**Hand-over after the visit to the city drainage utility**

They inspect public sewers and are putting out a framework tender. Bids are compared on declared figures, and their own depot does the repairs. They want a six-wheeled, tethered pipe inspection crawler with a camera that can be raised, rolled and tilted. We would build 200 a year across this and similar tenders.

What they need:
- It drives through round pipes from 300 mm up. In pipes of 300 to 650 mm the lens gets within 20 mm of the centre line.
- The camera can look squarely at any point of the wall, and carries 0.5 kg more for a laser or sonde.
- It travels at 25 m/min or faster, so that the way back costs little time.
- IP68 at 10 m of water, in sewage, grease and grit. Their vans carry dry nitrogen at 1.2 bar, and crews check housings for leaks with it.
- It works on their existing reels: 300 m of 10 mm tether with three cores and aramid fibres. The reel may pull 1,500 N. At the crawler's end there are 110 V DC, from which it may draw 280 W continuously. They measured 90 N of drag with the tether fully out.
- At most 25 kg, and at most 900 mm long including the tether's end fitting, so that it can be set down in a 1,000 mm manhole. Crews will pick it up by either end.
- The depot changes a damaged camera within half an hour, with hand tools.

Works cost should stay under 7,000 euros without reel and control desk.

We have milling, turning, sheet metal, welding, printing and a test bench in house. Foundries, moulders, extruders, gear cutters, rubber shops, platers and board assemblers are all within reach.

---

**What a 300 mm pipe leaves over**

The smallest pipe sets the cross-section and the largest sets the lift. I choose 115 mm tyres and 224 mm over the hubs. In a 300 mm pipe the outer tyres rest on their shoulders, 107 mm from the middle. The wall there is √(150² − 107²) = 105 mm below centre, and the tyre's radius is 53.5, so the axles sit 52 mm below centre. A folded lens about 42 mm above the axles is then 10 mm low, which is close enough. In a 650 mm pipe the same sum puts the lens 309 mm above the tyres' lowest point.

**Six wheels, all pulling**

The weight budget of 18.5 kg is 181 N. At a friction of 0.6 that gives 109 N of pull against 90 N of drag, and only if every loaded wheel drives. The middle wheels are narrower: in a 300 mm pipe they hang 18 mm clear, and the crawler skids round on the outer four. Over a crest or on a flat floor they carry, so they must drive too.

Six motors would mean six sealed drives. A chain needs a tensioner and access to it. I use one motor a side and a spur train in the flank. One idler between axles 155 mm apart would need 77.5 mm gears, and the hull is only 69 mm high. Three idlers give equal gears of 31 teeth, module 1.25, and all wheels turn the same way.

Each 3.8 N m, 180 rpm gear motor drives its front axle through a 2:1 bevel pair, for 7 N m rated and 90 rpm. The pieces add up to about 20.4 kg, or 200 N; even at a friction of 1 on a flat floor, spinning the wheels then takes 200/2 × 0.0575 = 5.8 N m a side. At the 11 N m peak, one mesh may carry 11/0.0194 = 568 N. That bends an 8 mm wide tooth with about 160 MPa, so the gears are case-hardened 16MnCr5.

**Raising the lens without tipping it**

A single swinging arm would tip the camera by up to 69° and use up its tilt. A telescopic mast needs several wiped stages in the height left under the pipe's crown. A parallelogram keeps the head level and folds flat over the hull. Two flat links drive and a wide arm guides.

The links are 285 mm long. Folded, that leaves 5 mm between the fill valve on the head's back and the hull's nose, so much shorter links would foul. From 1° to 70° the lens goes from 99 to 362 mm.

With an estimated 3.5 kg head, the 0.5 kg accessory and a 1.2 kg arm, the folded lift needs 4.0 × 9.81 × 0.285 + 1.7 = 12.9 N m. Two 60 N gas springs give 3.3 of it. The drive is rated at 18 and limited to 22. It is a 60 rpm motor, a 1:1 spur pair and a 28:1 worm. The worm's 4.8° lead is meant to hold the lift without a brake. That takes a friction of cos 20° × tan 4.8° = 0.08 in a greased mesh, so it is to be tested under vibration; if the lift creeps, its motor needs a brake, which the model lacks.

The springs help most at the top, with 12 N m, where the weight needs only about 4. The motor therefore has to pull the head down. Near 30° the load changes sides, and 0.05 mm of worm backlash shows as 0.7 mm at the camera.

**A head that turns in sewage**

Endless roll plus 90° of tilt each way points the lens at every part of the wall. A twelve-way slip ring on the roll axis carries the leads. Two equal 16 mm gear motors drive 18:123 for roll and 18:84 for tilt. An accessory centred 20 mm ahead of the pod's face asks 0.5 × 9.81 × 0.074 = 0.36 N m of the tilt, which is rated at 0.95.

A knock would break such small gearheads, which bear 0.35 N m. Tolerance rings slip at 2.35 N m on roll and 1.6 on tilt, or 0.34 at either gearhead. That is only 2% below what these bear, so the scatter of the rings' slip is to be measured, and stronger gearheads chosen if it passes 0.35. Each pinion has two bearings of its own, so the gearhead takes no side load.

**Tight housings at 200 a year**

Ten metres of water is 0.98 bar, so a 1.2 bar fill keeps the pressure outward. Hull and head are separate gas rooms. The deck's seal encloses about 320 × 91 mm, which makes 3.5 kN of lift, or 320 N on each of eleven M3 screws.

The cost aim decides the process. A die-casting tool cannot be repaid at this volume. A sand casting needs the same bores milled and may leak through its pores. Housings are milled from 6061-T6 and anodised. This asks for cutter-sized inner corners and flat seal faces. Bevels, worm set, bearings and motors are stock.

Each wheel axle has two lip seals back to back on a hardened land, and the rim's skirt covers them against grit. Tyres are moulded NBR, for the grease.

**The reel's pull and the crew's hands**

The tether's aramid is potted in a stainless cone, which bears on a shoulder in the tail sleeve. Three M5 dog screws pass the 1,500 N to the tail socket, about 500 N each. The cores lie in a slack coil behind the plug, so the pull does not reach it.

A loop of hard-drawn stainless bar, 8 mm wide and 10 high, guards the camera and serves as the front handle. If the whole weight hangs on its tip, 263 mm from the saddles, each leg of an 8 mm round rod would see 200 × 263/2/50.3 = 523 MPa against a yield of 550. A jerk could bend it and drop the crawler on someone below. The upright bar, its edges broken, sees 200 × 263/2/131 = 201 MPa, but before the lens it stands 8 × cos 43° + 10 × sin 43° = 12.7 across instead of 8, and hides over half as much wall again. The saddles have broached slots for it and bolt to the hull, so this loop does not pull on the side covers. A side rail forms the rear handle.

**Power and leads**

A 300 W converter on the hull's floor makes 24 V. One cable runs under the arm's cover to the head and has slack for folding. Data travels on the power cores. The 24 V bus also feeds a chopper and resistor that take the braking energy.

**Building and mending it**

Motors and bevel pinions go in first as one unit, then axles, idlers and side covers, then converter and main board. The deck follows with the lift drive already hung in it, and then loops, arm, head, camera and wheels. Both rooms are filled and leak-tested last.

The camera plugs onto the roll spindle with one lock screw and two small plugs. Changing it opens only the head's gas room. Each wheel comes off with one bolt.

**Check against the brief**

- 300 mm pipe: met; 165 mm high folded, 224 wide, and the hubs' edges pass √(112² + 93²) = 146 mm from the centre, inside the 150.
- Lens on centre: met; 10 mm low at 300 mm, and it reaches past centre at 650.
- View of the whole wall: missed for two narrow strips. The front loop's legs stand before the lens 43° to each side of straight down when folded; raising the lens shows these strips only at a slant. Any guard below the lens hides something, so I ask the utility before the bid whether the slant will do, and release waits for the answer. If it won't do, a guard that moves out of the view has to be worked out; the model that follows has none.
- 0.5 kg accessory: met on estimated weights. The pod's rim has four blind M3 threads for a bracket. Even if the crawler's 200 N bore sideways on the accessory's centre, 26 mm before the rim's seat, each of the rim's two far M2 screws would take 200 × 26 × 46.5/(2 × (46.5² + 7.5²)) = 55 N on top of the gas's 100, and yields only at about 900. When folded, the loop's bar comes within √(57² + 60²) = 83 mm of the roll axis, only 9 beyond the accessory's centre. With one entered at the control desk, the controller therefore keeps the lift 25 mm up, which puts the lens 15 mm high at 300 mm.
- Speed: met; 30 m/min on the tyre's shoulder, 33 on its crown.
- IP68 at 10 m: to be tested. The carrier's back is the weak spot, as it has screws at its two sides only; its bow at 1.2 bar is to be worked out against the O-ring's 0.3 mm of squeeze, and it gets thicker if it gapes. Crews can check each room with their nitrogen through its own fill valve, once the utility names its coupling.
- Tether pull: 1,500 N met at the shoulder, with 1,500/231 = 6 MPa, and at the dog screws, with 500/9.6 = 52 MPa of shear and 500/(3.5 × 2) = 71 on their holes, against a yield of about 200; the potting is to be tested.
- Tether drag: 109 N against 90 at an assumed friction; to be tested.
- 280 W: to be tested. The measured drag asks only 90/2 × 0.0575 = 2.6 of the 7 N m a side. At rated torque with the head lit, 24 × (8.6 + 2.2 + 0.25) = 265 W would leave the converter, which would then need 95% efficiency, so the controller caps the sum at 10 A. That is 240 W, for which 86% will do, and it leaves the motors (10 − 2.45)/8.6 × 7 = 6.1 N m a side, still enough to spin the wheels.
- Mass: met; the pieces add up to about 20.4 kg of the 25 allowed, to be weighed. The pull is reckoned with the 18.5 budgeted, which is the safe side.
- Length: met; 805 mm of 900.
- Lifting by either end: to be tested. By the sum the front bar holds a jerk of twice the weight, with 402 MPa against 550, which the round rod would not; a jerk on the bar is to be tested. The rail is drilled at its rear screws and is to be tested.
- Camera change: to be tested.
- Cost: not costed; to be worked out against the 7,000 euros before the bid. Billet housings, stock gears and twelve equal idlers serve it.
- Holding the lift by the worm alone is to be tested under vibration.

design.py (build123d, millimetres) builds the pieces and their assembly, and ends with product, the parts list, where each made piece names the folder of its shop programs. Its other words: bodies: what moves as one, the first standing still; joins: how the copies of a body hold; joints: a tree, each at 0 in the pose drawn; loops: pins that close a linkage; couples: gears, screws, belts and cables; rolls: how it runs on the floor; cables: drawn only; order: each copy with the way it comes from, and how far; show: about six seconds of the product at work; along: threaded on before the wire is fixed; yearly: how many are made in a year; spec: the ratings, loads, sizes and flows of such a product; drives: what moves each axis; tools: tool points with their payload; tolerances: datums, sizes and fits that matter, by piece. Part 1 of 5:

FILE: design.py
"""Six-wheel tethered sewer crawler with a parallelogram lift and a roll-and-tilt camera."""
import math
from math import acos, atan2, cos, degrees, dist, hypot, pi, radians, sin, tan

from build123d import *


# The crawler's frame: x from nose to tail, zero at the middle axle; y across; z from the floor.
SIDES = (-1, 1)
UP, DOWN, AHEAD, ASTERN = (0, 0, 1), (0, 0, -1), (-1, 0, 0), (1, 0, 0)

# Screws and seals
PITCH = {2: 0.4, 2.5: 0.45, 3: 0.5, 4: 0.7, 5: 0.8, 6: 1, 8: 1.25}
CLEAR = {2: 2.2, 2.5: 2.7, 3: 3.4, 4: 4.5, 5: 5.5, 6: 6.6, 8: 8.5}
CAP_HEAD = {2: 3.8, 2.5: 4.5, 3: 5.5, 4: 7, 5: 8.5, 6: 10}
SUNK_HEAD = 2.24  # ISO 10642: head over thread diameter
DRILL_POINT = 140
RUN_OUT = 2  # pitches that a blind hole is drilled past its tap
LEAD_IN = 0.5
SEAT_PLAY, END_PLAY = 0.01, 0.1  # a ball bearing's outer ring slides in its seat (H7), and so far along it
PIN_GRIP = 0.03  # how much smaller the hole of a pressed pin or gear is
JOURNAL = {5: 5.008, 8: 8.008, 12: 12.01, 15: 15.01, 17: 17.01, 25: 25.01}  # ground seats of the pressed inner rings, k5
CORD, GROOVE_W, GROOVE_DEEP = 1.5, 2.1, 1.2  # O-ring cord and its groove
GASKET, GASKET_SEAT = 1, 0.8  # flat gasket of 40 Shore A and its recess

# Running gear
AXLE_PITCH, AXLE_Z = 155, 57.5
AXLES = (-AXLE_PITCH, 0, AXLE_PITCH)
TRAIN_M, TRAIN_Z, TRAIN_W = 1.25, 31, 8  # spur train in each flank
MESH = TRAIN_M * TRAIN_Z
TRAIN = [k * MESH for k in range(-4, 5)]
IDLERS = [x for x in TRAIN if x not in AXLES]
WHEEL_TURN = [k * 360 / TRAIN_Z for k in (-6, -3, 6)]  # each axle stands a whole number of teeth round
WHEEL_ON_SQUARE = (0, 0, 180)
BACKLASH = 0.07  # a module

# Hull
NOSE, TAIL, HULL_Y, BELLY, HULL_TOP = -194, 186, 56, 25, 94
NOSE_CHAMFER, TAIL_CHAMFER = 14, 8
BAY_FRONT, BAY_REAR, BAY_Y, WAIST_Y, WAIST_X, BAY_R = -180, 130, 37.5, 33, 14, 8.5
FLOOR, MOTOR_FLOOR, MOTOR_BAY, FRONT_WAIST_X, FRONT_WAIST_Y = 35, 38, -138, -141, 31
GALLERY_Y, GALLERY_R, GALLERY_SEAL_R, CUSP_R = 41, 21.5, 23.7, 5
COVER_Y, COVER_X, COVER_H, COVER_R = 50.5, 183, 27, 8
COVER_BOSS_D, COVER_BOSS_Y = 34, 70.5
JACK_HOLES = [(s * 178.5, s * 13) for s in SIDES]  # M3, to push the cover off
CUSPS = [(k + 0.5) * MESH for k in range(-5, 5)]
CUSP_Z = 22.5
COVER_SCREWS = [(x, v * CUSP_Z) for v in SIDES for x in CUSPS]
INNER_BEARING_Y, DRIVE_BEARING_Y, OUTER_BEARING_Y = 35, 33, 51
AXLE_LAND, SEAL_WEB = 16, (63.5, 65)  # two lip seals stand back to back against the web, with grease between them
GEAR_BORE, KEY_FLOOR, KEY_ROOF, AXLE_KEYSEAT = 13, 4, 8.3, (GALLERY_Y + 0.5, GALLERY_Y + 8.5)
IDLER_PIN_D, IDLER_RACE, IDLER_BORE = 6, 7.995, 11.985  # the pin's ends; race h5 and bore N6 for a needle cup HK0808
IDLER_HOLE, IDLER_HOLE_DEEP = IDLER_PIN_D + 0.05, 3.8  # in the cover; the play takes up the scatter of the six pins' places
IDLER_POSITION = 0.04  # the zone that each pin's hole lies in, in hull and cover

# Tether
TETHER_Z, TETHER_D, PLUG_L, PLUG_D, PLUG_THREAD, PLUG_SEAT = 54, 10, 20, 15, 9, 5
TAIL_FLANGE_D, TAIL_FLANGE_T, TAIL_SPIGOT_D, TAIL_SPIGOT_L, TAIL_PLUG_SEAT, TAIL_SCREW_R = 26, 2, 15, 9, 2.5, 10.1  # the tail connector
CORE_D, CORE_R, COIL_R, COIL_TURNS, COIL_LEAD = 1.6, 2.2, 11, 1.25, 6.2  # between anchor and plug the tether's bare cores lie in a slack coil
ANCHOR_D, ANCHOR_L, ANCHOR_END, ANCHOR_CONE, ANCHOR_MOUTH, ANCHOR_SEAL = 21, 20, 86, 16, 17, 4
ANCHOR_KEYWAY, ANCHOR_KEYWAY_FROM, ANCHOR_KEYWAY_TO, ANCHOR_KEYWAY_FLOOR, ANCHOR_KEY_AT = 3, 6.5, 10.7, 8.9, 75  # takes the tether's twist and push; the sleeve's shoulder takes its pull
LOCK_ANGLES, LOCK_HOLE, LOCK_HOLE_DEEP = (0, 130, 230), 3.6, 2  # uneven, so that sleeve and connector each fit the socket one way only
TAIL_SCREWS = [(-TAIL_SCREW_R * cos(radians(a)), TAIL_SCREW_R * sin(radians(a))) for a in LOCK_ANGLES]

# Wheel drives
MOTOR_Y, MOTOR_X, BULKHEAD_T, BLOCK_T, BLOCK_Y, BULKHEAD_TOP = 18.5, -119, 5, 9.5, 37, 75
MOTOR_D, MOTOR_BOSS, MOTOR_PCD, MOTOR_SHAFT, MOTOR_FLAT, MOTOR_SHAFT_L = 36, 22, 28, 8, 7, 20
MOTOR_HOLES = [(MOTOR_PCD / 2 * cos(radians(a)), MOTOR_PCD / 2 * sin(radians(a))) for a in (45, 135, 225, 315)]
BLOCK_PILOT, BLOCK_BACK, PILOT_PLAY = 21, MOTOR_X - BULKHEAD_T, 0.03
BULKHEAD_X = BLOCK_BACK - BLOCK_T / 2
BULKHEAD_SCREWS = [(BULKHEAD_X, s * 33.7) for s in SIDES]
BULKHEAD_DOWELS = [(BULKHEAD_X, s * 10) for s in SIDES]
BLOCK_SCREWS = [AXLE_Z + s * 12 for s in SIDES]
BEVEL_M, BEVEL_PINION_Z, BEVEL_WHEEL_Z, BEVEL_FACE, BEVEL_PIN_Y, PINION_SHOULDER = 1.25, 16, 32, 7, 17, 21.7
PINION_BEARING_X = PINION_SHOULDER - AXLE_PITCH

# Wheels; z runs outward from the rim's inner face
WHEEL_Y, SQUARE, SQUARE_L = 67, 11, 11.5
SKIRT_D, SKIRT = COVER_BOSS_D + 2, 5  # the rim reaches over the cover's boss, and keeps grit off the seals
TYRE_D, TREAD_D, LUGS, LUG_W = 115, 107, 36, 5.8
HUB_D, HUB_T, HUB_PCD, HUB_PILOT, BARREL_D = 82, 5, 68, 56, 75
WIDE_RIM, NARROW_RIM, DISH_D, DISH_DEEP, DISH_FLOOR, STUD_R = 40, 18.5, 48, 18, 4, 15
HUB_SCREWS = [(HUB_PCD / 2 * cos(radians(a)), HUB_PCD / 2 * sin(radians(a))) for a in (45, 135, 225, 315)]
DISH_SEAT = WIDE_RIM + HUB_T - DISH_DEEP - DISH_FLOOR
HUB_RELIEF = 0.2  # a hub seats on its rim under the wheel bolt only; the barrel stops short of the flange, which keeps the tyre on
TREAD_SPLIT, NARROW_SPLIT = 20, 6

# Deck
DECK_TOP, DECK_REAR, DECK_CHAMFER = 99, 144, 3.5
HUMP_TOP, HUMP_FRONT_Y, HUMP_Y, HUMP_STEP, SLOPE_FOOT, SLOPE_TOP = 139, 28, 37, -28, -149, -116
SHAFT_BOSS_TOP = HUMP_TOP - 3
LUG_FRONT, LUG_REAR, LUG_Y, LUG_TOP, RECESS_X, RECESS_D = -181, -164, 30, 116, -167, 33
RECESS_MOUTH_Y, MOUTH_BREAK = 13, 0.5  # the mouth's upright edges are broken
ROOM_Y, ROOF = 22, 135
HUMP_CHAMFER, HUMP_EDGES = 1, [(HUMP_FRONT_Y, SLOPE_TOP - 5, HUMP_STEP - 7), (HUMP_Y, HUMP_STEP + 8, DECK_REAR - 8)]  # (y, from, to)
DECK_SCREW_SEAT, DECK_NOTCH = DECK_TOP - 2.5, 8.6
DECK_SCREWS = [(x, s * 50) for s in SIDES for x in (-183, -117, -43, 79, 136)] + [(-189.5, 0)]
GLAND_X, REAR_CAMERA, FILL_VALVE = 80, (8, 115), (-14, 115)
GLAND_D, GLAND_FLATS, GLAND_HEAD, GLAND_WALL, GLAND_BOSS = 14, 19, 8, 5, 29  # the gland is sunk, so that the folded arm leaves its cable room to bend
GLAND_WELL = (GLAND_FLATS + 0.3, 26)  # its walls hold the gland's hexagon while the nut is tightened

# Lift
LIFT_ANGLE, LIFT_LOW, LIFT_HIGH, LINK_L = 68, 1, 70, 285
LINK_FOOT, ARM_FOOT = (46, 111), (97, 150)
LINK_W, LINK_T, LINK_Y, LINK_HEEL, CLAMP_AT, CLAMP_SEAT = 20, 5, 51, 11.5, -8.3, 7.5
LIFT_SHAFT_D, SHAFT_BOSS_Y, SHAFT_BUSH_Y, SHAFT_SEAL_Y, SHAFT_END_D, SHAFT_FLATS = 11.97, 50.5, 27.5, 45, 11, 8
ARM_Y, ARM_T, CHANNEL_Y, ARM_WEB = 27, 20, 17, 3
ARM_COVER_FROM, ARM_COVER_TO, ARM_COVER_T = 42, 224, 2.5
ARM_COVER_SCREWS = [(x, s * 22) for s in SIDES for x in (57, 133, 209)]
BRACKET_W, BRACKET_IN, BRACKET_OUT, BRACKET_LOW, BRACKET_TOP, BRACKET_CHAMFER, BRACKET_BLEND = 22, 28.2, 48, 110, 161, 9, 20
BRACKET_SCREWS = [(-6.3, 134.5), (6.3, 134.5), (0, 121)]
SPRING_FOOT, SPRING_ON_ARM, SPRING_Y = (-173, 109), 103, 36.5
SPRING_TUBE, SPRING_ROD, SPRING_BODY, SPRING_LONG, SPRING_STROKE = 15, 6, 150, 275, 105
SPACER_T = 3
ALONG = (-cos(radians(LIFT_ANGLE)), sin(radians(LIFT_ANGLE)))
LINK_TOP, ARM_TOP, SPRING_TOP = [(foot[0] + run * ALONG[0], foot[1] + run * ALONG[1]) for foot, run in ((LINK_FOOT, LINK_L), (ARM_FOOT, LINK_L), (ARM_FOOT, SPRING_ON_ARM))]

# Lift drive
WORM_M, WORM_D, WORM_WHEEL_Z, WORM_WHEEL_W, WORM_HALF = 1.5, 18, 28, 12, 13
WORM_LEAD = pi * WORM_M
# Wheel and collar fill the hump between two thrust washers; a shim on each side is picked to centre the throat over the worm
THRUST_D, THRUST_T, SHIM_D, SHIM_T, WHEEL_END_PLAY = 24, 1.5, 18, 0.5, 0.04
THRUST_Y = ROOM_Y - THRUST_T
WORM_BACKLASH, WORM_WHEEL_D, WORM_WHEEL_HUB = 0.05, WORM_M * (WORM_WHEEL_Z + 3), (22, THRUST_Y - SHIM_T)
WORM_GAP, WORM_ROOT = WORM_LEAD / 2 + WORM_BACKLASH, WORM_D - 2.5 * WORM_M  # the gap at the pitch line
WORM_CENTRES = (WORM_D + WORM_M * WORM_WHEEL_Z) / 2
WORM_Z = LINK_FOOT[1] - WORM_CENTRES
LIFT_GEAR_M, LIFT_GEAR_Z, LIFT_GEAR_W, LIFT_GEAR_X, LIFT_GEAR_SCREW = 1, 32, 7, 6, 10.5
LIFT_MOTOR_Z = WORM_Z + LIFT_GEAR_M * LIFT_GEAR_Z
PLATE_T, FRAME_Y, FRAME_BODY_Y, FRAME_FLANGE, FRAME_LOW, SUMP = 5, 32, 19, 86, 66, 68.5
WORM_SPAN = 17  # from the wheel's axis to each bearing
FRAME_FRONT, FRAME_REAR = LINK_FOOT[0] - WORM_SPAN - 8, LINK_FOOT[0] + WORM_SPAN + 7
FRAME_SCREWS = [(x, s * 27) for s in SIDES for x in (20, 64)]
FRAME_DOWELS = [(32, s * 27) for s in SIDES]
PLATE_SCREWS = [(s * 25.5, 90) for s in SIDES]
RETAINER_T, RETAINER_SCREW_Y, WHEEL_PIN_Y, READER_Y, READER_SCREW = 4, 15.3, 13, -18, 8
LIFT_MAGNET_BORE, LIFT_MAGNET_D, LIFT_MAGNET_W = 18, 24, 4
LIFT_COLLAR_D, LIFT_COLLAR_END, LIFT_COLLAR_SCREW = 22, -WORM_WHEEL_W / 2 - SHIM_T, -11

# Electrics in the hull
CONVERTER_X, CONVERTER_HOLES = 57, [(-24.5, 13), (24.5, -13)]
MODEM_X, MODEM_HOLES = 108, [(0, -14), (0, 14)]
RESISTOR, RESISTOR_L = (66, -28.5), 15  # its screw, and how far its leads are from there
FUSE, FUSE_D, FUSE_FOOT, FUSE_TURN = (122, 30), 12.5, -10.5, 45
EARTH, EARTH_TAG, EARTH_TURN = (114.5, -22.5), 12, -25
FUSE_SCREW = (FUSE[0] + FUSE_FOOT * cos(radians(FUSE_TURN)), FUSE[1] + FUSE_FOOT * sin(radians(FUSE_TURN)))
EARTH_LEAD = (EARTH[0] + EARTH_TAG * cos(radians(EARTH_TURN)), EARTH[1] + EARTH_TAG * sin(radians(EARTH_TURN)))
MODULE_SCREWS = [(x0 + x, y) for x0, holes in ((CONVERTER_X, CONVERTER_HOLES), (MODEM_X, MODEM_HOLES)) for x, y in holes] + [FUSE_SCREW, RESISTOR]
MAIN_BOARD, MAIN_BOARD_X, MAIN_STANDOFF, BOARD_T = (88, 70), 66, 18, 1.6
MAIN_HOLES = [(x, v * 22.5) for x in (-26, 39.5) for v in SIDES]

# Sockets on the boards, as (ways, x, y) on the board. Those of one board that differ in their pins differ in their ways too, so that no lead fits a wrong one
POWER_SOCKET, SIGNAL_SOCKET = (7.4, 9.9, 7.4), (4.5, 6, 2)  # Micro-Fit 3.0 and JST PH: thickness, height, and how far the plug stands out
POWER_SOCKETS = {"supply": (4, 0), "left drive": (6, -MOTOR_Y), "right drive": (6, MOTOR_Y)}  # (ways, y), mouths at the front edge
POWER_PEG_X, POWER_PEG_D = 4.6 - MAIN_BOARD[0] / 2, 3
POWER_PITCH, SUPPLY_CORE_D, SUPPLY_BEND = 3, 1.8, 8.5  # each way of the supply plug has its own core of 0.75 mm2
MAIN_SOCKETS = {"lift motor": (6, -14, -30), "lift reader": (7, 22, -30), "rear camera": (8, 22, 30), "head": (10, 18, 0), "modem": (12, 27, -12), "brake resistor": (2, 6, -30)}
HEAD_SOCKETS = {"hull": (10, -6.5, 20), "lamp": (2, -15, 27), "roll motor": (6, 18.5, 9.5), "slip ring": (12, 0, -15)}

# Loops, of hard-drawn bar and rod with a yield of 550 MPa
ROD, LOOP_Y, RAIL_Y = 8, 61, 60
LOOP_W, LOOP_H, LOOP_EDGE = 8, 10, 0.5  # the front loop's bar stands upright, to bear the crawler's weight at its tip
# Each leg of the front loop is pinned in a saddle, which is screwed to the belly under the front axle
SADDLE_L, SADDLE_TOP, SADDLE_OUT, SADDLE_PLAY, SADDLE_RAMP, LOOP_PIN_D = 74, 43, 66, 0.1, 5, 3
SADDLE_FOOT_L, SADDLE_FOOT_Y, SADDLE_SOLE, SADDLE_SCREWS = 50, 38, BELLY - 5, [(s * 13, 46) for s in SIDES]
LOOP_Z, LOOP_FROM, LOOP_CENTRE = 34, AXLES[0] + SADDLE_L / 2, -394
RAIL_Z, RAIL_FROM, RAIL_CENTRE, RAIL_SCREW_X, LUG_T = 90, -89, 182, 160, 4
LUG_X = (CUSPS[1] + CUSPS[2]) / 2
LUG_SCREWS = [(x, CUSP_Z) for x in CUSPS[1:3]]

# Head; its frame lies on the roll axis, in the carrier's front face
HEAD_PIN = (19, 17)
HEAD = (LINK_TOP[0] - HEAD_PIN[0], LINK_TOP[1] - HEAD_PIN[1])
HEAD_PIVOT = (HEAD_PIN[0] + ARM_FOOT[0] - LINK_FOOT[0], HEAD_PIN[1] + ARM_FOOT[1] - LINK_FOOT[1])
CARRIER_L, CARRIER_Y, CARRIER_LOW, CARRIER_HIGH, BACK_T, TOP_Y, TOP_T = 42, 40, -38, 46, 3, 41, 20
TOP_CHAMFER, TOP_CHAMFER_END = 9.5, 38
CARRIER_ROOM, CARRIER_WALL, SPIGOT_R, SPIGOT_LOBE, SPIGOT_L = (28, -31, 41), 5, 27, 11, 8
CARRIER_SEAL = (31, -34, 43.3)
CARRIER_SCREWS = [(-22, -25), (22, -25), (-23, 22), (-4, 33)]
BACK_SCREWS = [(s * 36, z) for s in SIDES for z in (-32, 1, 39)]
BACK_BOSS, BACK_BOSS_PLAY, BACK_RELIEF = 3, 0.3, (-7, 7, -12, 7)  # a boss that fills the room's mouth keeps the back flat on its O-ring; a relief clears the roll motor and its lead
TOP_SCREWS, TOP_SCREW_SEAT = [(x, s * 34.5) for s in SIDES for x in (9, 28)], 9  # they come from below
PIN_RING_D, PIN_RING_W, PIN_RING_DEEP = 23, 2.2, 0.6  # a groove round each link's spacer
LINK_PIN_TAP, LINK_PIN_RUN_OUT = 8.5, 1.5  # a short run-out keeps the drill's point over 1 from the sealed room
HEAD_CONNECTOR_Z, HEAD_PLUG_L, HEAD_VALVE, LAMP_WIRE, LEAD_SLEEVE_L = 28, 22, (-18, -18), (-15, 38.8), 17.5
HEAD_STANDOFFS, HEAD_STANDOFF, HEAD_BOARD = [(-23, -8), (23, -8), (0, -25)], 6, (54, -30, 14)
DRIVER_PAD, DRIVER_PAD_T = (-26.5, 5.5, 25.5, 35.5), 6.5  # soft and tacky gap filler of 3 W/mK behind the ring lamp's step-down
SLIP_RING_HOLES = [(9.5 * cos(radians(a)), 9.5 * sin(radians(a))) for a in (90, 210, 330)]
RING_R, RING_Z, RING_TOP, RING_LOW, RING_GAP, HOUSING_T, BEZEL_T, BEZEL_CHAMFER = 66, 10, 66, -26, 35, 19, 8, 4
FLUTES, FLUTE_FIRST, FLUTE_STEP, FLUTE_R, FLUTE_DEEP = 10, -15, 7.5, 3.6, 1.3
LAMPS, LAMP_CONE = [(-50, 3.5), (-37, 40), (0, 48), (37, 40), (50, 3.5)], 27
BEZEL_SCREWS = [(s * y, z) for s in SIDES for y, z in ((59.8, -6), (61.6, 16), (51.2, 45), (35, 61), (9, 62), (25, 34.5), (39, -9))]
LAMP_POCKET = [(30, 58.5, 10), (49, 42, 20), (58, 18, 20), (58, -5, 4), (42, -5, 4), (42, 20, 10), (24, 40, 4), (16, 36, 4), (5, 40, 10)]  # one half
LAMP_FLOOR, LAMP_PAD, LAMP_BOARD_SCREWS = -10.5, 0.5, [(s * y, z) for s in SIDES for y, z in ((19, 51), (49, 22))]
ROLL_BEARING_X, COLLAR_D, FORK_X = -21, 67, -34
NOSE_D, ROLL_LAND = 44, 28
V_RING_H, V_RING_BODY, V_RING_FITTED = 5, 5.5, 7  # V-ring VA-45: height of its section, width of its body, and its fitted width
CLUTCH_GAP, TILT_CLUTCH_D = 0.5, 20  # a tolerance ring under the roll gear and the tilt gear slips when the camera is knocked
# An aluminium cup on the spindle's end holds the home magnet clear of the steel, 2.5 from the head board and in line with its Hall switch
HOME_R, HOME_ANGLE, MAGNET_D, MAGNET_L, CUP_D, CUP_WEB, CUP_FACE = 16, 210, 4, 2, 38, 2, 8.5
HOME_MAGNET = tuple(HOME_R * f(radians(HOME_ANGLE)) for f in (cos, sin))
CUP_SCREWS = [(s * 8, 4.5) for s in SIDES]
SPINDLE_BORE, SPINDLE_ROOM = 12, 28.5  # the slip ring's plugs pass the bore, and its spare lead lies in the room
SMALL_M, PINION_Z, ROLL_Z, TILT_Z, TILT_IDLER_Z, ROLL_W, TILT_W, SMALL_BACKLASH = 0.4, 18, 123, 84, 74, 4.8, 4, 0.1
# Each pinion runs in two ball bearings of its own, and slides on its motor's flat: the gearhead gives torque and takes no side load
PINION_BORE, PINION_NOSE, PINION_HUB = (3.04, 2.54), 4.99, 6  # the bore across the round and the flat; the roll pinion's nose slides into its bearing as the head is closed
MINIATURE_D, MINIATURE_W, TILT_JOURNAL_L = 9, 3, 11  # bearing MR95
ROLL_MOTOR_ANGLE = 55
ROLL_MOTOR = tuple(SMALL_M * (PINION_Z + ROLL_Z) / 2 * f(radians(ROLL_MOTOR_ANGLE)) for f in (cos, sin))
SMALL_MOTOR_L, SMALL_MOTOR_HOLE, SMALL_MOTOR_BOSS, SMALL_SHAFT_L, ROLL_MOTOR_X = 42, 6.5, 7, 8, -2.8

# Camera; its frame lies where the roll and tilt axes cross
FORK_REAR, FORK_BASE, FORK_NOSE, FORK_H, CHEEK_IN, CHEEK_OUT, CHEEK_COVER_T = 77, 37, -56, 27.5, 27.5, 40, 2.5
CHEEK_COVER_FRONT, RIB_PITCH, RIB_GAP, RIB_END, COVER_GROOVE = -29, 6.1, 4.2, -27, 3.2
CHEEK_SCREWS = [(x, s * z) for s in SIDES for x, z in ((-18, 17), (0, 24.6), (30, 24.6), (60, 24.6), (72.5, 12.4))]
CHEEK_FLOOR, CHEEK_ROOM, CHEEK_ROOM_END, FORK_BORE, TILT_MOTOR_Y, TILT_GEAR_GAP = 35.2, 18, 64, 40, 22, 0.4
FORK_DUCT, FORK_WINDOW_Z, FORK_WINDOW_D = (55, 13), 8.5, 16  # the leads pass over the tilt motor to the spindle
TILT_IDLER_X = SMALL_M * (TILT_Z + TILT_IDLER_Z) / 2
TILT_MOTOR_X = TILT_IDLER_X + SMALL_M * (TILT_IDLER_Z + PINION_Z) / 2
# The camera plugs onto the spindle: a pilot with one lock screw, a smaller sealing bore beyond it, and a dowel
FORK_PILOT_L, FORK_SEAL_BORE, FORK_BORE_L, CAMERA_LOCK, CAMERA_LOCK_R, FORK_DOWEL = 11, 34, 16, 6, 17.2, (26, 12)
FORK_FLOOR = FORK_REAR - FORK_BORE_L
CAMERA_SOCKETS, CAMERA_SOCKET = {"tilt": (6, -6.3, -3), "pod": (7, 6.3, -3)}, (4.2, 6, 2)  # PicoBlade on the bore's floor: (ways, y, z); thickness, height, and how far the plug stands out
TILT_BEARING_Y, TILT_RELIEF = CHEEK_FLOOR - 4, 29.5
TILT_LAND, TILT_SEAL_Y, TILT_GROOVE_D, TILT_GROOVE_W, TILT_SEAL_CORD = 24, 29.2, 27.3, 2, 1.78  # a rotary X-ring in each cheek, squeezed by 7%
POD_FRONT, POD_Y, POD_H, POD_CHAMFER, RIM_T, RIM_CHAMFER = -47.5, 27, 34, 10, 6, 2.5
POD_GROOVES, POD_GROOVE_FROM, POD_GROOVE_W = [(31.8, 16.5), (28.4, 19.5), (25, 23.5)], -33, 2.2  # (height, floor) of the cooling grooves
ZOOM = (60.6, 43, 44)
POD_ROOM_Y, POD_ROOM_END, ZOOM_SCREWS = 22.5, 22, (-30, -5)
POD_DUCT_Y, POD_DUCT_D = 17.5, 13  # takes the leads from the far trunnion to the room behind the zoom block
ZOOM_BACK = POD_FRONT + 1 + ZOOM[0]
POD_LAMP_Z, POD_LIGHT_D, WINDOW_D, RIM_WAIST, RIM_WAIST_DEEP = 25.5, 8, 30, 7, 2
# The lamps slide into their pockets on heat paste, and the rim's gasket holds them there. They plug into the zoom block's front, and come out before it
POD_LAMP_D, POD_LAMP_L, POD_LAMP_LENS = 10.1, 6, 8
ZOOM_SHOULDER, LAMP_SOCKET_R, LAMP_SOCKET_ANGLE, LAMP_SOCKET_SUNK = POD_FRONT + 11, 23, 45, 3.5
RIM_SCREWS = [(u * 19.5, v * 26) for u in SIDES for v in SIDES]
TOOL_HOLES = [(u * 21.5, v * 8) for u in SIDES for v in SIDES]  # M3, for the bracket of a laser or sonde
TRUNNION_HOLES = [tuple(7.4 * f(radians(a)) for f in (cos, sin)) for a in (90, 210, 330)]
TRUNNION_L, TRUNNION_BORE, TRUNNION_PILOT, CAP_PILOT_L, POD_SEAL_D = CHEEK_FLOOR - POD_Y, 9.5, 11, 1.5, 20.5  # the pod's plug passes the bore with its wires folded beside it
LINER_L, LINER_FLANGE = 13.5, 0.6

# Turned pieces: corners of the half section as (diameter, z) or (diameter, z, chamfer)
WHEEL_SEAT = WHEEL_Y + SKIRT
AXLE_END, AXLE_TAP = WHEEL_SEAT + SQUARE_L, 15


def tapped_end(d, face, deep, way=-1, run_out=RUN_OUT):
    """Corners of a tapped hole on the axis, from its mouth to the drill's point."""
    core, floor = d - PITCH[d], deep + run_out * PITCH[d]
    return [(d, face), (d, face + way * deep), (core, face + way * deep), (core, face + way * floor), (0, face + way * (floor + core / 2 / tan(radians(DRILL_POINT / 2))))]


def axle_section(inner_end):
    """The seats grow by steps toward the collar; a cone leads onto each of them, and the seals onto their land."""
    inner, seat, outer, land = JOURNAL[12], GEAR_BORE + PIN_GRIP, JOURNAL[17], OUTER_BEARING_Y + 7
    return [(0, inner_end), (inner, inner_end, LEAD_IN), (inner, GALLERY_Y), (seat, GALLERY_Y + LEAD_IN), (seat, 50), (20, 50, 0.3), (20, OUTER_BEARING_Y, 0.3), (outer, OUTER_BEARING_Y), (outer, land),
            (AXLE_LAND, land + LEAD_IN), (AXLE_LAND, WHEEL_SEAT - 2), (AXLE_LAND - 1, WHEEL_SEAT), (AXLE_LAND - 1, AXLE_END, 1), *tapped_end(8, AXLE_END, AXLE_TAP)]


def rim_section(wide, seat):
    end = wide - HUB_RELIEF
    return [(SQUARE, SKIRT), (SKIRT_D, SKIRT), (SKIRT_D, 0, LEAD_IN), (HUB_D, 0, LEAD_IN), (HUB_D, 3), (BARREL_D, 3), (BARREL_D, end, 1), (HUB_PILOT + 0.05, end, LEAD_IN - HUB_RELIEF), (HUB_PILOT + 0.05, seat), (SQUARE, seat)]


def gear_section(m, teeth, bore, low, high, hub=0, before=0, behind=0):
    """A gear blank from low to high, with a hub that stands out before and behind it."""
    tip, edge = m * (teeth + 2), 0.3
    return [(bore, low - before, edge), *([(hub, low - before), (hub, low)] if before else []), (tip, low, edge), (tip, high, edge), *([(hub, high), (hub, high + behind)] if behind else []), (bore, high + behind, edge)]


def pin_section(thread, run, d, shoulder, head, high):
    """A shoulder pin: z = 0 is its shoulder, the thread runs down from a relief."""
    relief, root = 1.5 * PITCH[thread], thread - 1.4 * PITCH[thread]
    return [(0, -run), (thread, -run, 0.7 * PITCH[thread]), (thread, -relief), (root, -relief), (root, 0), (d, 0, 0.3), (d, shoulder), (head, shoulder, 0.3), (head, shoulder + high, 0.8), (0, shoulder + high)]


def ring_section(bore, d, high, edge=0.3):
    return [(bore, 0), (d, 0, edge), (d, high, edge), (bore, high)]


def cord_groove(d, at, way=1):
    """Corners of an O-ring's groove in a spigot of diameter d."""
    return [(d, at - way * GROOVE_W / 2), (d - 2 * GROOVE_DEEP, at - way * GROOVE_W / 2), (d - 2 * GROOVE_DEEP, at + way * GROOVE_W / 2), (d, at + way * GROOVE_W / 2)]


def groove(rim, d, start, end):
    return [(rim, start), (d, start), (d, end), (rim, end)]


STUB_AXLE, DRIVE_AXLE = axle_section(INNER_BEARING_Y - 0.5), axle_section(4)
AXLE_GEAR = gear_section(TRAIN_M, TRAIN_Z, GEAR_BORE, 1, 1 + TRAIN_W, hub=15.5, before=1)  # pressed on, which carries over twice the peak torque; the key is a second hold
IDLER_GEAR = gear_section(TRAIN_M, TRAIN_Z, IDLER_BORE, 1, 1 + TRAIN_W, hub=16, before=0.8, behind=0.3)
IDLER_SPAN = COVER_Y - GALLERY_Y - END_PLAY
IDLER_PIN = [(0, -3.3), (IDLER_PIN_D, -3.3, 0.3), (IDLER_PIN_D, 0), (IDLER_RACE, 0, 0.2), (IDLER_RACE, IDLER_SPAN, 0.3), (IDLER_PIN_D, IDLER_SPAN), (IDLER_PIN_D, IDLER_SPAN + 3.7, 0.3), (0, IDLER_SPAN + 3.7)]
WIDE_RIM_SECTION, NARROW_RIM_SECTION = rim_section(WIDE_RIM, DISH_SEAT), rim_section(NARROW_RIM, NARROW_RIM - 1.5)
DISH_BACK = HUB_T - DISH_DEEP - DISH_FLOOR
DISHED_HUB = [(8.5, DISH_BACK), (HUB_PILOT, DISH_BACK, LEAD_IN), (HUB_PILOT, 0), (HUB_D, 0), (HUB_D, HUB_T, LEAD_IN), (DISH_D, HUB_T, LEAD_IN), (DISH_D, HUB_T - DISH_DEEP, 1), (8.5, HUB_T - DISH_DEEP)]
FLAT_HUB = [(8.5, -1.5), (HUB_PILOT, -1.5, LEAD_IN), (HUB_PILOT, 0), (HUB_D, 0), (HUB_D, HUB_T, LEAD_IN), (8.5, HUB_T)]
LIFT_SHAFT = [(0, -LINK_Y - LINK_T), (SHAFT_END_D, -LINK_Y - LINK_T, LEAD_IN), (SHAFT_END_D, -LINK_Y), (LIFT_SHAFT_D, -LINK_Y, 0.2), (LIFT_SHAFT_D, LINK_Y, 0.2), (SHAFT_END_D, LINK_Y), (SHAFT_END_D, LINK_Y + LINK_T, LEAD_IN), (0, LINK_Y + LINK_T)]
WORM_TIP, WORM_NOSE = WORM_D + 2 * WORM_M, LIFT_GEAR_X - LINK_FOOT[0]
WORM = [(0, WORM_NOSE), (JOURNAL[8], WORM_NOSE, LEAD_IN), (JOURNAL[8], -WORM_SPAN), (12, -WORM_SPAN), (12, -WORM_HALF), (WORM_TIP, -WORM_HALF, 1.5), (WORM_TIP, WORM_HALF, 1.5),
        (12, WORM_HALF), (12, WORM_SPAN), (JOURNAL[8], WORM_SPAN), (JOURNAL[8], WORM_SPAN + 7, LEAD_IN), (0, WORM_SPAN + 7)]
WORM_WHEEL = [(12, -WORM_WHEEL_W / 2, 0.3), (WORM_WHEEL_D, -WORM_WHEEL_W / 2), (WORM_WHEEL_D, WORM_WHEEL_W / 2), (WORM_WHEEL_HUB[0], WORM_WHEEL_W / 2), WORM_WHEEL_HUB, (12, WORM_WHEEL_HUB[1], 0.3)]
LIFT_COLLAR = [(12, WHEEL_END_PLAY - THRUST_Y, 0.3), (LIFT_MAGNET_BORE - 0.05, WHEEL_END_PLAY - THRUST_Y, 0.3), (LIFT_MAGNET_BORE - 0.05, READER_Y + LIFT_MAGNET_W / 2), (LIFT_COLLAR_D, READER_Y + LIFT_MAGNET_W / 2),
               (LIFT_COLLAR_D, LIFT_COLLAR_END, 0.3), (12, LIFT_COLLAR_END, 0.3)]
LIFT_GEAR = gear_section(LIFT_GEAR_M, LIFT_GEAR_Z, 8.03, 0, LIFT_GEAR_W, hub=18, behind=7)
SPRING_PIN, LINK_PIN = pin_section(5, 7, 7.95, 12.8, 16, 4.5), pin_section(6, 7.5, 9.95, 16.3, 22, 5.7)
WRENCH_HOLE, WRENCH_DEEP = 2.5, 4  # in the rim of each pin's head
SPRING_SPACER, LINK_SPACER = ring_section(8.1, 16, SPACER_T), ring_section(10.1, 20, 9.85)
TOP_AXLE_TAP = 9.5
TOP_AXLE = [*tapped_end(3, -TOP_Y, TOP_AXLE_TAP, 1)[::-1], (7.97, -TOP_Y, LEAD_IN), (7.97, TOP_Y, LEAD_IN), *tapped_end(3, TOP_Y, TOP_AXLE_TAP)]
PIVOT_CAP = [(CLEAR[3], 0), (19, 0), (19, 3.5, 0.4), (3 * SUNK_HEAD, 3.5), (CLEAR[3], 3.5 - (3 * SUNK_HEAD - CLEAR[3]) / 2)]
COLLAR_WEB, SPINDLE_END, CIRCLIP_X, SPINDLE_TIP = FORK_X + 6, 2, -1, FORK_X - FORK_BORE_L + 0.4
V_RING_X, V_RING_D = COLLAR_WEB + V_RING_FITTED, NOSE_D + 2 * V_RING_H
SPINDLE_STEP, SPINDLE_SEAL, SPINDLE_ROOM_END = FORK_X - FORK_PILOT_L + 0.3, SPINDLE_TIP + 2.3, FORK_X + 1
SPINDLE = [(SPINDLE_BORE, SPINDLE_ROOM_END, LEAD_IN), (SPINDLE_ROOM, SPINDLE_ROOM_END), (SPINDLE_ROOM, SPINDLE_TIP, LEAD_IN), (FORK_SEAL_BORE - 0.05, SPINDLE_TIP, LEAD_IN), *cord_groove(FORK_SEAL_BORE - 0.05, SPINDLE_SEAL),
           (FORK_SEAL_BORE - 0.05, SPINDLE_STEP), (FORK_BORE - 0.05, SPINDLE_STEP, LEAD_IN), (FORK_BORE - 0.05, FORK_X), (COLLAR_D, FORK_X, LEAD_IN), (COLLAR_D, COLLAR_WEB, LEAD_IN), (ROLL_LAND, COLLAR_WEB),
           (ROLL_LAND, ROLL_BEARING_X, LEAD_IN), (JOURNAL[25], ROLL_BEARING_X), (JOURNAL[25], CIRCLIP_X), (23.9, CIRCLIP_X), (23.9, CIRCLIP_X + 1.3), (JOURNAL[25], CIRCLIP_X + 1.3), (JOURNAL[25], SPINDLE_END, LEAD_IN), (SPINDLE_BORE, SPINDLE_END, 0.3)]
MAGNET_CUP = [(25.05, SPINDLE_END - 1.5, 0.3), (32, SPINDLE_END - 1.5, 0.3), (32, CARRIER_WALL + 0.5), (CUP_D, CARRIER_WALL + 0.5), (CUP_D, CUP_FACE, 0.3), (26, CUP_FACE), (26, SPINDLE_END + CUP_WEB),
              (SPINDLE_BORE + 1, SPINDLE_END + CUP_WEB), (SPINDLE_BORE + 1, SPINDLE_END), (25.05, SPINDLE_END)]
ROLL_GAP = -SPIGOT_L - ROLL_BEARING_X - 7  # between lamp housing and carrier
ROLL_TEETH = [(ROLL_GAP + s * ROLL_W) / 2 for s in SIDES]
ROLL_GEAR = gear_section(SMALL_M, ROLL_Z, 25 + 2 * CLUTCH_GAP, *ROLL_TEETH, hub=28.5, before=ROLL_TEETH[0], behind=ROLL_TEETH[0] - END_PLAY)
CLUTCH_TOP, CLUTCH_NECK, CLUTCH_FLANGE = TILT_GEAR_GAP + TILT_W, 3.5, 24
TILT_GEAR = gear_section(SMALL_M, TILT_Z, TILT_CLUTCH_D + 2 * CLUTCH_GAP, TILT_GEAR_GAP, CLUTCH_TOP, hub=27, before=TILT_GEAR_GAP)[:-1] + [
    (CLUTCH_FLANGE + 0.4, CLUTCH_TOP), (CLUTCH_FLANGE + 0.4, CLUTCH_NECK - END_PLAY), (TILT_CLUTCH_D + 2 * CLUTCH_GAP, CLUTCH_NECK - END_PLAY, 0.3)]
CAP_PILOT = [(TRUNNION_BORE, -CAP_PILOT_L), (TRUNNION_PILOT - 0.03, -CAP_PILOT_L, 0.3), (TRUNNION_PILOT - 0.03, 0)]
CLUTCH_HUB = [*CAP_PILOT, (TILT_CLUTCH_D, 0, 0.3), (TILT_CLUTCH_D, CLUTCH_NECK), (CLUTCH_FLANGE, CLUTCH_NECK), (CLUTCH_FLANGE, CLUTCH_TOP, 0.2), (TRUNNION_BORE, CLUTCH_TOP)]
TILT_IDLER = gear_section(SMALL_M, TILT_IDLER_Z, 4.04, 0, TILT_W)
PINION_TIP, ROLL_SHOULDER, TILT_PINION_END = SMALL_M * (PINION_Z + 2), ROLL_GAP - END_PLAY, CHEEK_OUT - CHEEK_FLOOR - 2 * END_PLAY
ROLL_PINION = [(0, -MINIATURE_W), (JOURNAL[5], -MINIATURE_W, 0.3), (JOURNAL[5], 0), (PINION_HUB, 0), (PINION_HUB, ROLL_TEETH[0]), *[(PINION_TIP, z, 0.2) for z in ROLL_TEETH], (PINION_HUB, ROLL_TEETH[1]),
               (PINION_HUB, ROLL_SHOULDER), (PINION_NOSE, ROLL_SHOULDER), (PINION_NOSE, ROLL_SHOULDER + MINIATURE_W, 0.3), (0, ROLL_SHOULDER + MINIATURE_W)]
TILT_PINION = [(0, -TILT_JOURNAL_L), (JOURNAL[5], -TILT_JOURNAL_L, 0.3), (JOURNAL[5], 0), (PINION_HUB, 0), (PINION_HUB, TILT_GEAR_GAP), (PINION_TIP, TILT_GEAR_GAP, 0.2), (PINION_TIP, CLUTCH_TOP, 0.2),
               (PINION_HUB, CLUTCH_TOP), (PINION_HUB, TILT_PINION_END), (0, TILT_PINION_END)]
TRUNNION = [(TRUNNION_BORE, -3), (TRUNNION_PILOT - 0.03, -3, 0.3), (TRUNNION_PILOT - 0.03, 0), (TILT_LAND - 1, 0), (TILT_LAND, 1), (TILT_LAND, TILT_BEARING_Y - POD_Y), (JOURNAL[25], TILT_BEARING_Y - POD_Y + LEAD_IN),
            (JOURNAL[25], TRUNNION_L, 0.3), (TRUNNION_PILOT, TRUNNION_L, 0.3), (TRUNNION_PILOT, TRUNNION_L - CAP_PILOT_L - 0.2), (TRUNNION_BORE, TRUNNION_L - CAP_PILOT_L - 0.2)]
TRUNNION_CAP = [*CAP_PILOT, (27, 0, 0.3), (27, 2, 0.3), (TRUNNION_BORE, 2, 0.3)]
SOCKET_L, SOCKET_SPIGOT, SLEEVE_LOCK, SLEEVE_L, SLEEVE_SEALS, TAIL_SEAL = 58, 24, 6, 102, (15, 20), -3
SLEEVE_PILOT, SLEEVE_PILOT_L, SLEEVE_BORE = 30, 10, 28  # the lock screws stand in the wider pilot, so their holes pass clear of the O-rings
SOCKET_END, SOCKET_FLATS = SOCKET_L + SOCKET_SPIGOT, (10, 30)
SOCKET_GROOVE, SLEEVE_SEAM = (35, 36, 39), (41, 20.5, 21.5)  # (diameter, from, to)
TAIL_SEAT_END = SOCKET_END - TAIL_SPIGOT_L - 1
TAIL_SOCKET = [(14, -18), (24, -18, 1), (24, -9), (21.8, -9), (21.8, -6), (26.95, -6, LEAD_IN), *cord_groove(26.95, TAIL_SEAL), (26.95, 0), (38, 0, LEAD_IN), *groove(38, *SOCKET_GROOVE), (38, SOCKET_L, 1), (SLEEVE_PILOT - 0.05, SOCKET_L),
               (SLEEVE_PILOT - 0.05, SOCKET_L + SLEEVE_PILOT_L, LEAD_IN), (SLEEVE_BORE - 0.05, SOCKET_L + SLEEVE_PILOT_L), *[c for at in SLEEVE_SEALS for c in cord_groove(SLEEVE_BORE - 0.05, SOCKET_L + at)],
               (SLEEVE_BORE - 0.05, SOCKET_END, 0.8), (TAIL_SPIGOT_D, SOCKET_END, LEAD_IN), (TAIL_SPIGOT_D, TAIL_SEAT_END), (14, TAIL_SEAT_END)]
SLEEVE_D, SLEEVE_BARREL, SLEEVE_TIP, TETHER_BORE = 42, 46, 17, TETHER_D + 0.2
TETHER_SLEEVE = [(SLEEVE_PILOT + 0.05, 0, 1), (SLEEVE_D, 0, 1), *groove(SLEEVE_D, *SLEEVE_SEAM), (SLEEVE_D, SLEEVE_BARREL), (SLEEVE_TIP, SLEEVE_L, LEAD_IN),
                 (TETHER_BORE, SLEEVE_L, 1), (TETHER_BORE, ANCHOR_END), (ANCHOR_D, ANCHOR_END), (ANCHOR_D, ANCHOR_END - ANCHOR_L, 1),
                 (SLEEVE_BORE + 0.05, ANCHOR_END - ANCHOR_L), (SLEEVE_BORE + 0.05, SLEEVE_PILOT_L + 3), (SLEEVE_PILOT + 0.05, SLEEVE_PILOT_L + 0.3)]
TETHER_ANCHOR = [(ANCHOR_MOUTH, 0), (ANCHOR_D - 0.05, 0, 0.3), *cord_groove(ANCHOR_D - 0.05, ANCHOR_SEAL), (ANCHOR_D - 0.05, ANCHOR_L, LEAD_IN), (TETHER_BORE, ANCHOR_L), (TETHER_BORE, ANCHOR_CONE)]
LOCK_SCREWS = [(Vector(SLEEVE_D / 2, 0, SLEEVE_LOCK).rotate(Axis.Z, a), Vector(1, 0, 0).rotate(Axis.Z, a)) for a in LOCK_ANGLES]  # mouth, and the way out
LOCK_HOLES = [(way * SLEEVE_PILOT / 2 + Vector(0, 0, SOCKET_L + SLEEVE_LOCK), way) for _, way in LOCK_SCREWS]
ANCHOR_KEY = (0, -ANCHOR_KEYWAY_FLOOR - 6.2, ANCHOR_KEY_AT)  # the top of a dog screw in the sleeve's underside


# Features that many pieces share
def chamfered(section):
    """The half section as (radius, z) points, its chamfers cut."""
    points, out = [Vector(c[0] / 2, c[1]) for c in section], []
    for k, (p, corner) in enumerate(zip(points, section)):
        ends = [p + (points[j % len(points)] - p).normalized() * corner[2] for j in (k - 1, k + 1)] if len(corner) > 2 else [p]
        out += [(round(q.X, 4), round(q.Y, 4)) for q in ends]
    return out


def revolved(section):
    return Solid.revolve(Face(Wire.make_polygon([(r, 0, z) for r, z in chamfered(section)])), 360, Axis.Z)


def outline(*corners):
    """A face through corners (x, y) or (x, y, radius)."""
    points, edges, ends = [Vector(*c[:2]) for c in corners], [], []
    for k, (p, corner) in enumerate(zip(points, corners)):
        a, b = [(points[j % len(points)] - p).normalized() for j in (k - 1, k + 1)]
        radius, half = corner[2] if len(corner) > 2 else 0, acos(max(-1, min(1, a.dot(b)))) / 2
        reach = radius / tan(half)
        ends.append((p + a * reach, p + (a + b).normalized() * (radius / sin(half) - radius), p + b * reach) if radius else (p, None, p))
    for (start, middle, end), following in zip(ends, ends[1:] + ends[:1]):
        edges += [Edge.make_three_point_arc(start, middle, end)] if middle else []
        edges += [Edge.make_line(end, following[0])] if (following[0] - end).length > 1e-6 else []
    face = Face(Wire(edges))
    return face if face.normal_at().Z > 0 else -face


def oblong(x0, x1, y0, y1, radius=0):
    return outline((x0, y0, radius), (x1, y0, radius), (x1, y1, radius), (x0, y1, radius))


def both_ways(half, about_x=True):
    """The corners of one half, and their mirror image."""
    return [*half, *[(c[0], -c[1], *c[2:]) if about_x else (-c[0], *c[1:]) for c in half[::-1]]]


def inset(face, by):
    return Face(face.outer_wire().offset_2d(-by))


def prism(face, axis, start, end, mode=Mode.ADD):
    """Extrudes a face along an axis. Its two coordinates are (x, y) for "z", (x, z) for "y" and (y, z) for "x"."""
    plane, way = {"x": (Plane.YZ.offset(start), (1, 0, 0)), "y": (Plane.XZ.offset(-start), (0, 1, 0)), "z": (Plane.XY.offset(start), UP)}[axis]
    extrude(plane * face, amount=end - start, dir=way, mode=mode)


def cut(face, axis, start, end):
    prism(face, axis, start, end, Mode.SUBTRACT)


def band(path, width):
    """The face between a path's two offsets."""
    return Face(inset(path, -width / 2).outer_wire(), [inset(path, width / 2).outer_wire()])


def at(point, way=UP, x=None):
    return Plane(origin=point, z_dir=way, x_dir=x).location

def bores(points, way, section):
    """Cuts a turned section at each point; way looks out of the face."""
    tool = revolved([(0, section[0][1]), *section] + ([(0, section[-1][1])] if section[-1][0] else []))
    add([at(p, way) * tool for p in points], mode=Mode.SUBTRACT)


def drilled(points, way, d, deep):
    bores(points, way, [(d, 0), (d, -deep)])


def seats(points, way, d, deep, lead=LEAD_IN):
    bores(points, way, [(d + 2 * lead, 0), (d, -lead), (d, -deep)])


def tapped(points, way, d, deep, run_out=RUN_OUT):
    bores(points, way, tapped_end(d, 0, deep, run_out=run_out))


def reamed(points, way, bore, deep, pointed=True):
    """A pin's blind hole, with the drill's run-out under it."""
    core, floor = round(20 * bore - 4) / 20, deep + 0.6
    bores(points, way, [(bore + 0.6, 0), (bore, -0.3), (bore, -deep), (core, -deep), (core, -floor), (0, -floor - pointed * core / 2 / tan(radians(DRILL_POINT / 2)))])


def countersunk(points, way, d, deep):
    bores(points, way, [(d * SUNK_HEAD, 0), (CLEAR[d], (CLEAR[d] - d * SUNK_HEAD) / 2), (CLEAR[d], -deep)])


def counterbored(points, way, d, sunk, deep):
    bores(points, way, [(CAP_HEAD[d] + 0.5, 0), (CAP_HEAD[d] + 0.5, -sunk), (CLEAR[d], -sunk), (CLEAR[d], -deep)])


def flank(m, teeth, radius, play):
    """Half the angle that an involute tooth of 20 degrees spans at a radius."""
    pitch, pressure = m * teeth / 2, radians(20)
    roll = acos(min(1, pitch * cos(pressure) / radius))
    return (pi * m / 2 - play) / (2 * pitch) + tan(pressure) - pressure - tan(roll) + roll


def toothed(m, teeth, play):
    """A spur gear's face, with a tooth on +x."""
    radii = [m * (teeth / 2 + k) for k in (-1.25, -0.85, 0, 1)]
    spans = [flank(m, teeth, r, play * m) for r in radii]
    spans[0] = spans[1] + 0.2 * m / radii[0]
    edges = []
    for k in range(teeth):
        point = lambda j, side, tooth=k: Vector(radii[j], 0).rotate(Axis.Z, degrees(2 * pi * tooth / teeth + side * spans[j]))
        edges += [Edge.make_line(point(0, -1), point(1, -1)), Edge.make_three_point_arc(*[point(j, -1) for j in (1, 2, 3)]), Edge.make_three_point_arc(point(3, -1), point(3, 0), point(3, 1)),
                  Edge.make_three_point_arc(*[point(j, 1) for j in (3, 2, 1)]), Edge.make_line(point(1, 1), point(0, 1)), Edge.make_line(point(0, 1), point(0, -1, k + 1))]
    return Face(Wire(edges))


def gear(section, m, teeth, play=BACKLASH):
    """Adds a turned blank and cuts its teeth."""
    add(revolved(section))
    tip = max(c[0] for c in section)
    heights = [c[1] for c in section if c[0] == tip]
    cut(Face(Wire.make_circle(tip), [toothed(m, teeth, play).outer_wire()]), "z", min(heights), max(heights))


def turned(section):
    with BuildPart() as piece:
        add(revolved(section))
    return piece.part


# Paths of seals and outlines that two pieces share
def lobed(radius):
    """The outline round the spur train, at a radius from each gear's axis."""
    cusp = GALLERY_SEAL_R + CUSP_R
    high, edges = (cusp**2 - (MESH / 2) ** 2) ** 0.5, []
    for s in SIDES:
        touch = lambda x, way: (x + way * radius * MESH / 2 / cusp, s * radius * high / cusp)
        edges += [Edge.make_three_point_arc(touch(x, -1), (x, s * radius), touch(x, 1)) for x in TRAIN[1:-1]]
        edges += [Edge.make_three_point_arc(touch(x, 1), (x + MESH / 2, s * (high - cusp + radius)), touch(x + MESH, -1)) for x in TRAIN[:-1]]
        end = s * (AXLE_PITCH - radius * MESH / 2 / cusp)
        edges.append(Edge.make_three_point_arc((end, radius * high / cusp), (s * (AXLE_PITCH + radius), 0), (end, -radius * high / cusp)))
    return Face(Wire.combine(edges)[0])


def deck_seal_path():
    return oblong(BAY_FRONT - 4.5, BAY_REAR + 5, -45.5, 45.5, 12)


def carrier_room():
    wide, low, high = CARRIER_ROOM
    return oblong(-wide, wide, low, high, 5.5)


def carrier_seal_path():
    y, low, high = CARRIER_SEAL
    return oblong(-y, y, low, high, 8)


def cheek_room(grow=0):
    h = CHEEK_ROOM + grow
    return outline((-h, -h, h), (CHEEK_ROOM_END + grow, -h, 8 + grow), (CHEEK_ROOM_END + grow, h, 8 + grow), (-h, h, h))


def spigot(play=0):
    """Round the roll gear and its pinion."""
    big, small, reach = SPIGOT_R + play, SPIGOT_LOBE + play, hypot(*ROLL_MOTOR)
    turn = acos((big - small) / reach)
    a, b = [(big * cos(turn), s * big * sin(turn)) for s in SIDES], [(reach + small * cos(turn), s * small * sin(turn)) for s in SIDES]
    edges = [Edge.make_three_point_arc(a[1], (-big, 0), a[0]), Edge.make_line(a[0], b[0]), Edge.make_three_point_arc(b[0], (reach + small, 0), b[1]), Edge.make_line(b[1], a[1])]
    return Face(Wire(edges)).rotate(Axis.Z, ROLL_MOTOR_ANGLE)


def lamp_gap():
    return outline(*both_ways([(RING_GAP + 5, 2 * RING_LOW), (RING_GAP + 5, RING_LOW), (RING_GAP, RING_LOW, 5), (RING_GAP, RING_GAP, RING_GAP)], about_x=False))


def lamp_ring(gap=True):
    """The lamp's outline; with a gap it is the bezel's horseshoe."""
    with BuildSketch() as ring:
        with Locations((0, RING_Z)):
            Circle(RING_R)
        add(oblong(-2 * RING_R, 2 * RING_R, RING_LOW, RING_TOP), mode=Mode.INTERSECT)
        fillet(ring.vertices().group_by(Axis.Y)[-1], 25)
        fillet(ring.vertices().group_by(Axis.Y)[0], 14)
        if gap:
            add(lamp_gap(), mode=Mode.SUBTRACT)
    return ring.face()


def lamp_pocket():
    return outline(*both_ways(LAMP_POCKET, about_x=False))


def pod_section():
    return outline(*both_ways([(POD_Y - POD_CHAMFER, POD_H), (POD_Y, POD_H - POD_CHAMFER), (POD_Y, POD_CHAMFER - POD_H), (POD_Y - POD_CHAMFER, -POD_H)], about_x=False))


def pod_gasket_face(by=1):
    y, z, c = POD_Y - by, POD_H - by, POD_CHAMFER - 0.6 * by
    return outline(*both_ways([(y - c, z, 3), (y, z - c, 3), (y, c - z, 3), (y - c, -z, 3)], about_x=False))


def pod_room():
    return oblong(-POD_ROOM_Y, POD_ROOM_Y, -ZOOM[2] / 2, ZOOM[2] / 2 + 1.5, 6.2)


# Hull
def make_hull():
    with BuildPart() as hull:
        prism(outline((NOSE, BELLY + NOSE_CHAMFER), (NOSE + NOSE_CHAMFER, BELLY), (TAIL - TAIL_CHAMFER, BELLY), (TAIL, BELLY + TAIL_CHAMFER), (TAIL, HULL_TOP - TAIL_CHAMFER), (TAIL - TAIL_CHAMFER, HULL_TOP), (NOSE, HULL_TOP)), "y", -HULL_Y, HULL_Y)
        # the bay narrows at the axles, where the inner bearings sit
        cut(outline(*both_ways([(BAY_FRONT, FRONT_WAIST_Y, BAY_R), (FRONT_WAIST_X, FRONT_WAIST_Y, 3), (FRONT_WAIST_X + BAY_Y - FRONT_WAIST_Y, BAY_Y, BAY_R), (-WAIST_X - 4, BAY_Y, BAY_R), (-WAIST_X + 2, WAIST_Y, 3),
                                (WAIST_X - 2, WAIST_Y, 3), (WAIST_X + 4, BAY_Y, BAY_R), (BAY_REAR, BAY_Y, BAY_R)])), "z", MOTOR_FLOOR, HULL_TOP)
        cut(oblong(BAY_FRONT, MOTOR_BAY + 1, -26, 26, BAY_R), "z", FLOOR, MOTOR_FLOOR)
        cut(oblong(WAIST_X + 4, BAY_REAR, -BAY_Y, BAY_Y, BAY_R), "z", FLOOR, MOTOR_FLOOR)
        cut(band(deck_seal_path(), GROOVE_W), "z", HULL_TOP - GROOVE_DEEP, HULL_TOP)
        for s in SIDES:
            way = (0, s, 0)
            cut(oblong(-COVER_X - 0.1, COVER_X + 0.1, AXLE_Z - COVER_H - 0.1, AXLE_Z + COVER_H + 0.1, COVER_R + 0.1), "y", s * COVER_Y, s * HULL_Y)
            cut(Pos(0, AXLE_Z) * lobed(GALLERY_R), "y", s * GALLERY_Y, s * COVER_Y)
            cut(Pos(0, AXLE_Z) * Face(lobed(GALLERY_SEAL_R + GROOVE_W / 2).outer_wire(), [lobed(GALLERY_SEAL_R - GROOVE_W / 2).outer_wire()]), "y", s * (COVER_Y - GROOVE_DEEP), s * COVER_Y)
            seats([(AXLES[0], s * GALLERY_Y, AXLE_Z)], way, 28 + SEAT_PLAY, GALLERY_Y - DRIVE_BEARING_Y)  # bearing 6001, which takes the bevel's load too
            drilled([(AXLES[0], s * GALLERY_Y, AXLE_Z)], way, 24, GALLERY_Y - FRONT_WAIST_Y)
            seats([(x, s * GALLERY_Y, AXLE_Z) for x in AXLES[1:]], way, 24 + SEAT_PLAY, GALLERY_Y - INNER_BEARING_Y)  # bearing 6901
            drilled([(x, s * GALLERY_Y, AXLE_Z) for x in AXLES[1:]], way, 20, GALLERY_Y - WAIST_Y)
            seats([(x, s * GALLERY_Y, AXLE_Z) for x in IDLERS], way, IDLER_PIN_D - PIN_GRIP, GALLERY_Y - BAY_Y, 0.3)
            tapped([(x, s * COVER_Y, AXLE_Z + z) for x, z in COVER_SCREWS], way, 3, 8)
            tapped([(RAIL_SCREW_X, s * HULL_Y, RAIL_Z)], way, 3, 9)
            tapped([(AXLES[0] + x, s * y, BELLY) for x, y in SADDLE_SCREWS], DOWN, 5, 8.3)
        tapped([(x, y, HULL_TOP) for x, y in DECK_SCREWS], UP, 3, 7)
        tapped([(x, y, MOTOR_FLOOR) for x, y in BULKHEAD_SCREWS], UP, 4, 9.2)
        reamed([(x, y, MOTOR_FLOOR) for x, y in BULKHEAD_DOWELS], UP, 5 - PIN_GRIP, 7)
        tapped([(x, y, FLOOR) for x, y in MODULE_SCREWS] + [(MAIN_BOARD_X + x, y, FLOOR) for x, y in MAIN_HOLES], UP, 3, 6.8)
        tapped([(*EARTH, FLOOR)], UP, 4, 6.4)  # left bare by the anodising
        # tail socket: O-ring bore, M24 x 1.5 and the way for the wires
        bores([(TAIL, 0, TETHER_Z)], ASTERN, [(28, 0), (27, -LEAD_IN), (27, -7), (24, -7), (24, -20), (22.5, -20), (22.5, -24), (12, -24), (12, BAY_REAR - TAIL)])
    return hull.part
